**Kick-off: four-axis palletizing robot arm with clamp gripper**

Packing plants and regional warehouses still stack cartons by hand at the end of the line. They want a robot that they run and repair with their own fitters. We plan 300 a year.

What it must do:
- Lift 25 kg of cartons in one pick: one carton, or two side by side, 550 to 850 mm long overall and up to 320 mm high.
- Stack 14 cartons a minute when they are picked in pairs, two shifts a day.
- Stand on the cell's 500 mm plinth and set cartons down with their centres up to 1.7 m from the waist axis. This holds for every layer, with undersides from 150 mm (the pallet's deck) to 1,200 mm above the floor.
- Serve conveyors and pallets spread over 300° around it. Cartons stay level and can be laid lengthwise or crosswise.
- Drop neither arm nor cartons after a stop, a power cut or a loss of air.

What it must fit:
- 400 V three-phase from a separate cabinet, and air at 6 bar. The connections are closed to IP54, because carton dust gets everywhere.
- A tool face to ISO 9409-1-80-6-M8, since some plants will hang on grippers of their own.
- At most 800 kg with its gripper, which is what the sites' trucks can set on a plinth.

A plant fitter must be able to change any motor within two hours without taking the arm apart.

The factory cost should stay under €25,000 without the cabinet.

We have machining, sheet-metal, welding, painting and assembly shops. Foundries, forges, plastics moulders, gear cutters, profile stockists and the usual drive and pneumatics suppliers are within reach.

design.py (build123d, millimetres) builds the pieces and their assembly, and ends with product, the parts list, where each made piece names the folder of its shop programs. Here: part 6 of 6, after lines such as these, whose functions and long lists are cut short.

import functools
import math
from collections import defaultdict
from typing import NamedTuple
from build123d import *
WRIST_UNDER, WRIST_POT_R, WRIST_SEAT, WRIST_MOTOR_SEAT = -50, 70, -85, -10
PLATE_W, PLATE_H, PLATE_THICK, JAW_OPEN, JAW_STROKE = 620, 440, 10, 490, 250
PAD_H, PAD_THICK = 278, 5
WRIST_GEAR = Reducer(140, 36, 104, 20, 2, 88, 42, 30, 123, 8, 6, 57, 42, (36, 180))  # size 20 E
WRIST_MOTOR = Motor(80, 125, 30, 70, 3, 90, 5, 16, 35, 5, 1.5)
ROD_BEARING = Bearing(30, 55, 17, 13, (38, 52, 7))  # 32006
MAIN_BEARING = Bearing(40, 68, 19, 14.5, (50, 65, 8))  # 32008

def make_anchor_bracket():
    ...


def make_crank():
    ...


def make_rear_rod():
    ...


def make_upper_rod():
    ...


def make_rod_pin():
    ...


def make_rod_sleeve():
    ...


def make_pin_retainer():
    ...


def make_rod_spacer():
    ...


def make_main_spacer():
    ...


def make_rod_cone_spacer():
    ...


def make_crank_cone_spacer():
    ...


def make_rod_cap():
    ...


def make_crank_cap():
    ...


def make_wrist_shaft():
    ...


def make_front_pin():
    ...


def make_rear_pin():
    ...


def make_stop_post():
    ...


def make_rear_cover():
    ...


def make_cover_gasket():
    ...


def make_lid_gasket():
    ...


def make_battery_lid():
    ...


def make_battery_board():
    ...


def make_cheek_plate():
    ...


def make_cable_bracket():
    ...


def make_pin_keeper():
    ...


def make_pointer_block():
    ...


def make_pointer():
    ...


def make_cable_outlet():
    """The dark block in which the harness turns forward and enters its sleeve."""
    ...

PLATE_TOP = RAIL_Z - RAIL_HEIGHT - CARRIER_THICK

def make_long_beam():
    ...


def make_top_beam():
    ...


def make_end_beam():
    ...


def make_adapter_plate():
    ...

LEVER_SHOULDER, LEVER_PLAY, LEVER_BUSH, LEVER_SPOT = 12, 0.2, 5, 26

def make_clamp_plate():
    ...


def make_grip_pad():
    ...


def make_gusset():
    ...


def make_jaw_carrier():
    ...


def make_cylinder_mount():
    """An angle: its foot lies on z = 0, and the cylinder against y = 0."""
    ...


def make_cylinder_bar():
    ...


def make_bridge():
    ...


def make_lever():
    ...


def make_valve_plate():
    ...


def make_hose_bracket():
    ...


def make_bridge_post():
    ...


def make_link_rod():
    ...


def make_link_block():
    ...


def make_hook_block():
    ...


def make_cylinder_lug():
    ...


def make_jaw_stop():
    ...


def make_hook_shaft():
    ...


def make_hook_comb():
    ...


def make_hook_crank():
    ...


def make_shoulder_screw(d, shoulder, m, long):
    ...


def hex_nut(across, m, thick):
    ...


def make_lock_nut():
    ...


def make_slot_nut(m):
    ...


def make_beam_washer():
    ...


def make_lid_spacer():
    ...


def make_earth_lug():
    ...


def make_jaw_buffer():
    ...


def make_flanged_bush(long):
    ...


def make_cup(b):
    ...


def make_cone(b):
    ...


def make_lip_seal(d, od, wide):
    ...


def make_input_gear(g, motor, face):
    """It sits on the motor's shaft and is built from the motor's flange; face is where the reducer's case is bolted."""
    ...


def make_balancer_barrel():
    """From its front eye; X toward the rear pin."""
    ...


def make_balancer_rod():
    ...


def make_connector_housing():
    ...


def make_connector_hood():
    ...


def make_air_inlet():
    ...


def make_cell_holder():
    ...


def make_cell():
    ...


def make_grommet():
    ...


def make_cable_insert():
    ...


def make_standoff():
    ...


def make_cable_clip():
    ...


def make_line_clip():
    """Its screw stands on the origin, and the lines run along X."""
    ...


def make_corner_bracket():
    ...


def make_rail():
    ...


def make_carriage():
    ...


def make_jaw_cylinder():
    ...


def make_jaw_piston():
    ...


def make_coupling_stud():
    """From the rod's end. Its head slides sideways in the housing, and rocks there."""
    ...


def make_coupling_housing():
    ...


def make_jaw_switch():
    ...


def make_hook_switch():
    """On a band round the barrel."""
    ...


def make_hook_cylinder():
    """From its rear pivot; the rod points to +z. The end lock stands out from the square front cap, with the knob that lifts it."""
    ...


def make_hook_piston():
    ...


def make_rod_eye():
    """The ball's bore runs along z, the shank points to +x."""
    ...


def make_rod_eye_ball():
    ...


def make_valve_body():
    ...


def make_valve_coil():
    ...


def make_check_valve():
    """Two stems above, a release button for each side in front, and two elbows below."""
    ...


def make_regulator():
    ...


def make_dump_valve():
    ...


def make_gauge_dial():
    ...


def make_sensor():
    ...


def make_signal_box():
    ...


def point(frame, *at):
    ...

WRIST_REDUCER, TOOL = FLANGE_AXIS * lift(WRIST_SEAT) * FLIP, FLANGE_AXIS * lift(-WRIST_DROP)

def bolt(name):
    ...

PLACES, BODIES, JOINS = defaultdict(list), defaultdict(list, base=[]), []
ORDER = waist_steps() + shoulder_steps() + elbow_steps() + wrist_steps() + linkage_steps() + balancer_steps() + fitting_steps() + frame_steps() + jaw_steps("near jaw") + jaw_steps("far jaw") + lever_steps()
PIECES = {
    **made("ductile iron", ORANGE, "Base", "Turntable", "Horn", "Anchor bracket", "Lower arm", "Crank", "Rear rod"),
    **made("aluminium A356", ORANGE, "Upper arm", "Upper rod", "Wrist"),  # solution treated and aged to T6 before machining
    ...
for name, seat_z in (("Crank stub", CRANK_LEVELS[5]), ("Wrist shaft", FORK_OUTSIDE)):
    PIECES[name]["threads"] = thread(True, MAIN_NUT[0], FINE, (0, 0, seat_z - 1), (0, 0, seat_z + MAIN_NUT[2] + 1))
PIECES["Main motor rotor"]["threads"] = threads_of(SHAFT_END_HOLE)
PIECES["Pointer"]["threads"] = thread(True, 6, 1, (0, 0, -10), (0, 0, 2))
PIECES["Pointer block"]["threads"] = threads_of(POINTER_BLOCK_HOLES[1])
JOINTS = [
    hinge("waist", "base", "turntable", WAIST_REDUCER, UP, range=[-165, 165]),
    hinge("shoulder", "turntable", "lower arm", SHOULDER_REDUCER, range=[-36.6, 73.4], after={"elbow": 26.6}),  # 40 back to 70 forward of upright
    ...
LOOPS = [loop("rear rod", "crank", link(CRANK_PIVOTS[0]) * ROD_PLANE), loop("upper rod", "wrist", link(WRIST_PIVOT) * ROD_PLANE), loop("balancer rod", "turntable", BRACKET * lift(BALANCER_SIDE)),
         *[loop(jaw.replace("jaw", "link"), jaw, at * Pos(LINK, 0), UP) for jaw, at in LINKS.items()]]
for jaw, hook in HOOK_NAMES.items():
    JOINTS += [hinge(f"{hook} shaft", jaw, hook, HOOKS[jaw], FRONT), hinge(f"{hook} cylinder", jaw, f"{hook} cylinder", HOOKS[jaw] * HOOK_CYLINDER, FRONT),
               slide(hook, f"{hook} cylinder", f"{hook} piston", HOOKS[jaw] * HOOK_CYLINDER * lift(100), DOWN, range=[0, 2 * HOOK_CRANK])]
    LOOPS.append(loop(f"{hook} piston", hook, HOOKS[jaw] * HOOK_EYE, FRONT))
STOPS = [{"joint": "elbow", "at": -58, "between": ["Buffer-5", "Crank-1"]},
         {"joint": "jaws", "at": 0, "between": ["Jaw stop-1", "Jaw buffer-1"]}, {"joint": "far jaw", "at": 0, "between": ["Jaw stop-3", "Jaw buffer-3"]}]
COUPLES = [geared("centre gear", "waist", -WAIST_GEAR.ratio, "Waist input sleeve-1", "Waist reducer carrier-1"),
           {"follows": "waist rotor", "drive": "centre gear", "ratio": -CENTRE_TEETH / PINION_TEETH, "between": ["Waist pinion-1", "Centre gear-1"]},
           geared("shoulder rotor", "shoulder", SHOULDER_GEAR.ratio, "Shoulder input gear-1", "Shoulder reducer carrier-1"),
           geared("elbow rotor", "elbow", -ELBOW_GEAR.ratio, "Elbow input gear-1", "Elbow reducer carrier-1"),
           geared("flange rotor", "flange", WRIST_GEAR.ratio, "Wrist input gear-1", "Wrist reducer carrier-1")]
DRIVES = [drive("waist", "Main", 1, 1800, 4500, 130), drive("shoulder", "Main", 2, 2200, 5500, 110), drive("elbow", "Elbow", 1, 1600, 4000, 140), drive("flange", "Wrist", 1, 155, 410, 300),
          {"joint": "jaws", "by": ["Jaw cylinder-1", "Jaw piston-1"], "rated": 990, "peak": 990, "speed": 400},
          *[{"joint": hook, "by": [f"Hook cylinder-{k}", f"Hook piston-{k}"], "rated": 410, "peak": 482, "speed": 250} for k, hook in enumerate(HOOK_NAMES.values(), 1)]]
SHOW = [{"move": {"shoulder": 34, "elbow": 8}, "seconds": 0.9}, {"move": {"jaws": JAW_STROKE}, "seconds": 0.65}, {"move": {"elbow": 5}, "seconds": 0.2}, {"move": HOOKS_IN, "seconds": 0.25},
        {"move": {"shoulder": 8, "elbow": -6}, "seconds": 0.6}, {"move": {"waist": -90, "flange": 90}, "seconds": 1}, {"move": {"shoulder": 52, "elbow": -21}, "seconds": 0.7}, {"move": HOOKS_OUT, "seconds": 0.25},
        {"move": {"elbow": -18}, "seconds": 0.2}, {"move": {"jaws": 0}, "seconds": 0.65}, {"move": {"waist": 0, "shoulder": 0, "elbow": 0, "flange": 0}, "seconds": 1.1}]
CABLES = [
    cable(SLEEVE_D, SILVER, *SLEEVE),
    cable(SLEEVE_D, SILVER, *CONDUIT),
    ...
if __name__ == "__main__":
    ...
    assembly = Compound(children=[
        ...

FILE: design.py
        PLACES["Wrist input gear"][0] * make_input_gear(WRIST_GEAR, WRIST_MOTOR, WRIST_MOTOR_SEAT - WRIST_SEAT),  # Wrist input gear-1
        *[place * bolt("Wrist motor screw") for place in PLACES["Wrist motor screw"]],  # Wrist motor screw
        PLACES["Wrist shaft"][0] * make_wrist_shaft(),  # Wrist shaft-1
        *[place * make_lock_nut() for place in PLACES["Main nut"]],  # Main nut
        PLACES["Rear rod"][0] * make_rear_rod(),  # Rear rod-1
        *[place * make_lip_seal(*ROD_BEARING.seal) for place in PLACES["Rod seal"]],  # Rod seal
        *[place * make_cup(ROD_BEARING) for place in PLACES["Rod bearing cup"]],  # Rod bearing cup
        *[place * make_cone(ROD_BEARING) for place in PLACES["Rod bearing cone"]],  # Rod bearing cone
        *[place * make_rod_spacer() for place in PLACES["Rod spacer"]],  # Rod spacer
        *[place * make_rod_pin() for place in PLACES["Rod pin"]],  # Rod pin
        *[place * make_rod_cone_spacer() for place in PLACES["Rod cone spacer"]],  # Rod cone spacer
        *[place * make_rod_sleeve() for place in PLACES["Rod sleeve"]],  # Rod sleeve
        *[place * make_rod_cap() for place in PLACES["Rod cap"]],  # Rod cap
        *[place * bolt("Rod cap screw") for place in PLACES["Rod cap screw"]],  # Rod cap screw
        *[place * bolt("Cap plug") for place in PLACES["Cap plug"]],  # Cap plug
        *[place * make_pin_retainer() for place in PLACES["Pin retainer"]],  # Pin retainer
        *[place * bolt("Retainer screw") for place in PLACES["Retainer screw"]],  # Retainer screw
        PLACES["Upper rod"][0] * make_upper_rod(),  # Upper rod-1
        PLACES["Crank"][0] * make_crank(),  # Crank-1
        PLACES["Main seal"][0] * make_lip_seal(*MAIN_BEARING.seal),  # Main seal-1
        PLACES["Main spacer"][0] * make_main_spacer(),  # Main spacer-1
        PLACES["Crank cone spacer"][0] * make_crank_cone_spacer(),  # Crank cone spacer-1
        PLACES["Crank cap"][0] * make_crank_cap(),  # Crank cap-1
        *[place * bolt("Crank cap screw") for place in PLACES["Crank cap screw"]],  # Crank cap screw
        PLACES["Balancer barrel"][0] * make_balancer_barrel(),  # Balancer barrel-1
        PLACES["Balancer rod"][0] * make_balancer_rod(),  # Balancer rod-1
        PLACES["Front pin"][0] * make_front_pin(),  # Front pin-1
        PLACES["Pin keeper"][0] * make_pin_keeper(),  # Pin keeper-1
        *[place * bolt("Keeper screw") for place in PLACES["Keeper screw"]],  # Keeper screw
        PLACES["Anchor bracket"][0] * make_anchor_bracket(),  # Anchor bracket-1
        *[place * bolt("Anchor screw") for place in PLACES["Anchor screw"]],  # Anchor screw
        PLACES["Rear pin"][0] * make_rear_pin(),  # Rear pin-1
        PLACES["Cheek plate"][0] * make_cheek_plate(),  # Cheek plate-1
        *[place * bolt("Cheek screw") for place in PLACES["Cheek screw"]],  # Cheek screw
        *[place * bolt("Tab screw") for place in PLACES["Tab screw"]],  # Tab screw
        PLACES["Grommet"][0] * make_grommet(),  # Grommet-1
        PLACES["Cable outlet"][0] * make_cable_outlet(),  # Cable outlet-1
        *[place * bolt("Outlet screw") for place in PLACES["Outlet screw"]],  # Outlet screw
        *[place * bolt("Long outlet screw") for place in PLACES["Long outlet screw"]],  # Long outlet screw
        PLACES["Battery lid"][0] * make_battery_lid(),  # Battery lid-1
        *[place * make_standoff() for place in PLACES["Standoff"]],  # Standoff
        PLACES["Cell holder"][0] * make_cell_holder(),  # Cell holder-1
        *[place * bolt("Board screw") for place in PLACES["Board screw"]],  # Board screw
        PLACES["Battery board"][0] * make_battery_board(),  # Battery board-1
        PLACES["Cell"][0] * make_cell(),  # Cell-1
        PLACES["Rear cover"][0] * make_rear_cover(),  # Rear cover-1
        PLACES["Earth stud"][0] * bolt("Earth stud"),  # Earth stud-1
        *[place * make_earth_lug() for place in PLACES["Earth lug"]],  # Earth lug
        PLACES["Earth nut"][0] * hex_nut(10, 6, 5.2),  # Earth nut-1
        PLACES["Earth screw"][0] * bolt("Earth screw"),  # Earth screw-1
        PLACES["Cable insert"][0] * make_cable_insert(),  # Cable insert-1
        PLACES["Cover gasket"][0] * make_cover_gasket(),  # Cover gasket-1
        *[place * bolt("Cover screw") for place in PLACES["Cover screw"]],  # Cover screw
        PLACES["Connector housing"][0] * make_connector_housing(),  # Connector housing-1
        *[place * bolt("Connector screw") for place in PLACES["Connector screw"]],  # Connector screw
        PLACES["Connector hood"][0] * make_connector_hood(),  # Connector hood-1
        PLACES["Air inlet"][0] * make_air_inlet(),  # Air inlet-1
        PLACES["Lid gasket"][0] * make_lid_gasket(),  # Lid gasket-1
        *[place * make_lid_spacer() for place in PLACES["Lid spacer"]],  # Lid spacer
        *[place * bolt("Lid screw") for place in PLACES["Lid screw"]],  # Lid screw
        PLACES["Stop post"][0] * make_stop_post(),  # Stop post-1
        PLACES["Post screw"][0] * bolt("Post screw"),  # Post screw-1
        PLACES["Pointer block"][0] * make_pointer_block(),  # Pointer block-1
        *[place * bolt("Pointer screw") for place in PLACES["Pointer screw"]],  # Pointer screw
        PLACES["Pointer"][0] * make_pointer(),  # Pointer-1
        *[place * make_cable_bracket() for place in PLACES["Cable bracket"]],  # Cable bracket
        *[place * bolt("Bracket screw") for place in PLACES["Bracket screw"]],  # Bracket screw
        *[place * make_cable_clip() for place in PLACES["Cable clip"]],  # Cable clip
        *[place * make_long_beam() for place in PLACES["Long beam"]],  # Long beam
        *[place * make_slot_nut(8) for place in PLACES["Slot nut M8"]],  # Slot nut M8
        *[place * make_slot_nut(5) for place in PLACES["Slot nut M5"]],  # Slot nut M5
        *[place * make_end_beam() for place in PLACES["End beam"]],  # End beam
        *[place * bolt("End beam screw") for place in PLACES["End beam screw"]],  # End beam screw
        *[place * make_beam_washer() for place in PLACES["Beam washer"]],  # Beam washer
        *[place * make_top_beam() for place in PLACES["Top beam"]],  # Top beam
        *[place * bolt("Top beam screw") for place in PLACES["Top beam screw"]],  # Top beam screw
        *[place * make_corner_bracket() for place in PLACES["Corner bracket"]],  # Corner bracket
        PLACES["Adapter plate"][0] * make_adapter_plate(),  # Adapter plate-1
        *[place * bolt("Adapter screw") for place in PLACES["Adapter screw"]],  # Adapter screw
        *[place * make_rail() for place in PLACES["Rail"]],  # Rail
        *[place * bolt("Rail screw") for place in PLACES["Rail screw"]],  # Rail screw
        *[place * make_bridge_post() for place in PLACES["Bridge post"]],  # Bridge post
        *[place * bolt("Bridge post screw") for place in PLACES["Bridge post screw"]],  # Bridge post screw
        PLACES["Jaw cylinder"][0] * make_jaw_cylinder(),  # Jaw cylinder-1
        PLACES["Jaw piston"][0] * make_jaw_piston(),  # Jaw piston-1
        *[place * make_jaw_switch() for place in PLACES["Jaw switch"]],  # Jaw switch
        *[place * make_cylinder_mount() for place in PLACES["Cylinder mount"]],  # Cylinder mount
        *[place * bolt("Mount screw") for place in PLACES["Mount screw"]],  # Mount screw
        *[place * bolt("Cylinder screw") for place in PLACES["Cylinder screw"]],  # Cylinder screw
        PLACES["Cylinder bar"][0] * make_cylinder_bar(),  # Cylinder bar-1
        PLACES["Coupling stud"][0] * make_coupling_stud(),  # Coupling stud-1
        PLACES["Coupling housing"][0] * make_coupling_housing(),  # Coupling housing-1
        PLACES["Piston screw"][0] * bolt("Piston screw"),  # Piston screw-1
        PLACES["Valve plate"][0] * make_valve_plate(),  # Valve plate-1
        *[place * bolt("Valve plate screw") for place in PLACES["Valve plate screw"]],  # Valve plate screw
        *[place * make_valve_body() for place in PLACES["Valve body"]],  # Valve body
        *[place * make_valve_coil() for place in PLACES["Valve coil"]],  # Valve coil
        *[place * bolt("Valve screw") for place in PLACES["Valve screw"]],  # Valve screw
        PLACES["Check valve"][0] * make_check_valve(),  # Check valve-1
        PLACES["Regulator"][0] * make_regulator(),  # Regulator-1
        PLACES["Dump valve"][0] * make_dump_valve(),  # Dump valve-1
        PLACES["Gauge dial"][0] * make_gauge_dial(),  # Gauge dial-1
        PLACES["Carton sensor"][0] * make_sensor(),  # Carton sensor-1
        PLACES["Signal box"][0] * make_signal_box(),  # Signal box-1
        *[place * bolt("Fitting screw") for place in PLACES["Fitting screw"]],  # Fitting screw
        *[place * bolt("Sensor screw") for place in PLACES["Sensor screw"]],  # Sensor screw
        PLACES["Hose bracket"][0] * make_hose_bracket(),  # Hose bracket-1
        *[place * make_line_clip() for place in PLACES["Line clip"]],  # Line clip
        *[place * bolt("Clip screw") for place in PLACES["Clip screw"]],  # Clip screw
        *[place * make_jaw_buffer() for place in PLACES["Jaw buffer"]],  # Jaw buffer
        *[place * make_jaw_stop() for place in PLACES["Jaw stop"]],  # Jaw stop
        *[place * make_carriage() for place in PLACES["Carriage"]],  # Carriage
        *[place * make_clamp_plate() for place in PLACES["Clamp plate"]],  # Clamp plate
        *[place * make_gusset() for place in PLACES["Gusset"]],  # Gusset
        *[place * bolt("Plate screw") for place in PLACES["Plate screw"]],  # Plate screw
        *[place * make_jaw_carrier() for place in PLACES["Jaw carrier"]],  # Jaw carrier
        *[place * bolt("Carrier screw") for place in PLACES["Carrier screw"]],  # Carrier screw
        *[place * make_link_block() for place in PLACES["Link block"]],  # Link block
        *[place * make_hook_shaft() for place in PLACES["Hook shaft"]],  # Hook shaft
        *[place * make_hook_block() for place in PLACES["Hook block"]],  # Hook block
        *[place * make_flanged_bush(17) for place in PLACES["Hook bush"]],  # Hook bush
        *[place * make_cylinder_lug() for place in PLACES["Cylinder lug"]],  # Cylinder lug
        *[place * make_hook_comb() for place in PLACES["Hook comb"]],  # Hook comb
        *[place * make_hook_crank() for place in PLACES["Hook crank"]],  # Hook crank
        *[place * bolt("Comb screw") for place in PLACES["Comb screw"]],  # Comb screw
        *[place * bolt("Hook crank screw") for place in PLACES["Hook crank screw"]],  # Hook crank screw
        *[place * make_hook_cylinder() for place in PLACES["Hook cylinder"]],  # Hook cylinder
        *[place * make_hook_piston() for place in PLACES["Hook piston"]],  # Hook piston
        *[place * make_hook_switch() for place in PLACES["Hook switch"]],  # Hook switch
        *[place * hex_nut(16, 10, 5) for place in PLACES["Eye nut"]],  # Eye nut
        *[place * make_rod_eye() for place in PLACES["Rod eye"]],  # Rod eye
        *[place * make_rod_eye_ball() for place in PLACES["Rod eye ball"]],  # Rod eye ball
        *[place * make_shoulder_screw(8, 16, 6, 11) for place in PLACES["Cylinder pivot"]],  # Cylinder pivot
        *[place * bolt("Clamp screw") for place in PLACES["Clamp screw"]],  # Clamp screw
        *[place * make_grip_pad() for place in PLACES["Grip pad"]],  # Grip pad
        *[place * bolt("Pad screw") for place in PLACES["Pad screw"]],  # Pad screw
        *[place * bolt("Carriage screw") for place in PLACES["Carriage screw"]],  # Carriage screw
        PLACES["Lever"][0] * make_lever(),  # Lever-1
        *[place * make_flanged_bush(LEVER_BUSH) for place in PLACES["Lever bush"]],  # Lever bush
        PLACES["Bridge"][0] * make_bridge(),  # Bridge-1
        *[place * bolt("Bridge screw") for place in PLACES["Bridge screw"]],  # Bridge screw
        PLACES["Lever pivot"][0] * make_shoulder_screw(16, LEVER_SHOULDER, 12, 12),  # Lever pivot-1
        *[place * make_link_rod() for place in PLACES["Link rod"]],  # Link rod
        *[place * bolt("Eye screw") for place in PLACES["Eye screw"]],  # Eye screw
    ])

    product = {
        "name": "Four-axis carton palletizing robot with plate clamp",
        "yearly": 300,
        "pieces": PIECES,
        "bodies": dict(BODIES),
        "joins": JOINS,
        "joints": JOINTS,
        "stops": STOPS,
        "loops": LOOPS,
        "couples": COUPLES,
        "drives": DRIVES,
        "tools": [{"on": "Adapter plate-1", "at": point(TOOL, 0, 0, PLATE_TOP - PLATE_H + PAD_H / 2), "payload_kg": 25}],  # the cartons of one pick
        "cables": CABLES,
        "order": ORDER,
        "show": SHOW,
        "stands": False,
        "mounted": ["Base-1"],
        "spec": {
            "grams": 620000,  # a low estimate: the pieces come to about 710 kg, 55 of them in the clamp
            "volts": 400,  # of the motors; brakes, valves and sensors get 24 V from the same cabinet
            "ip": 54,  # the connector box is shut by its gaskets and the bulkhead's seal; what enters the pedestal runs out under the foot
            "work": [{"drive": "jaws", "by": "fluid", "out": "far jaw", "travel": JAW_STROKE, "newtons": 460, "rated": 990}],
        },
    }
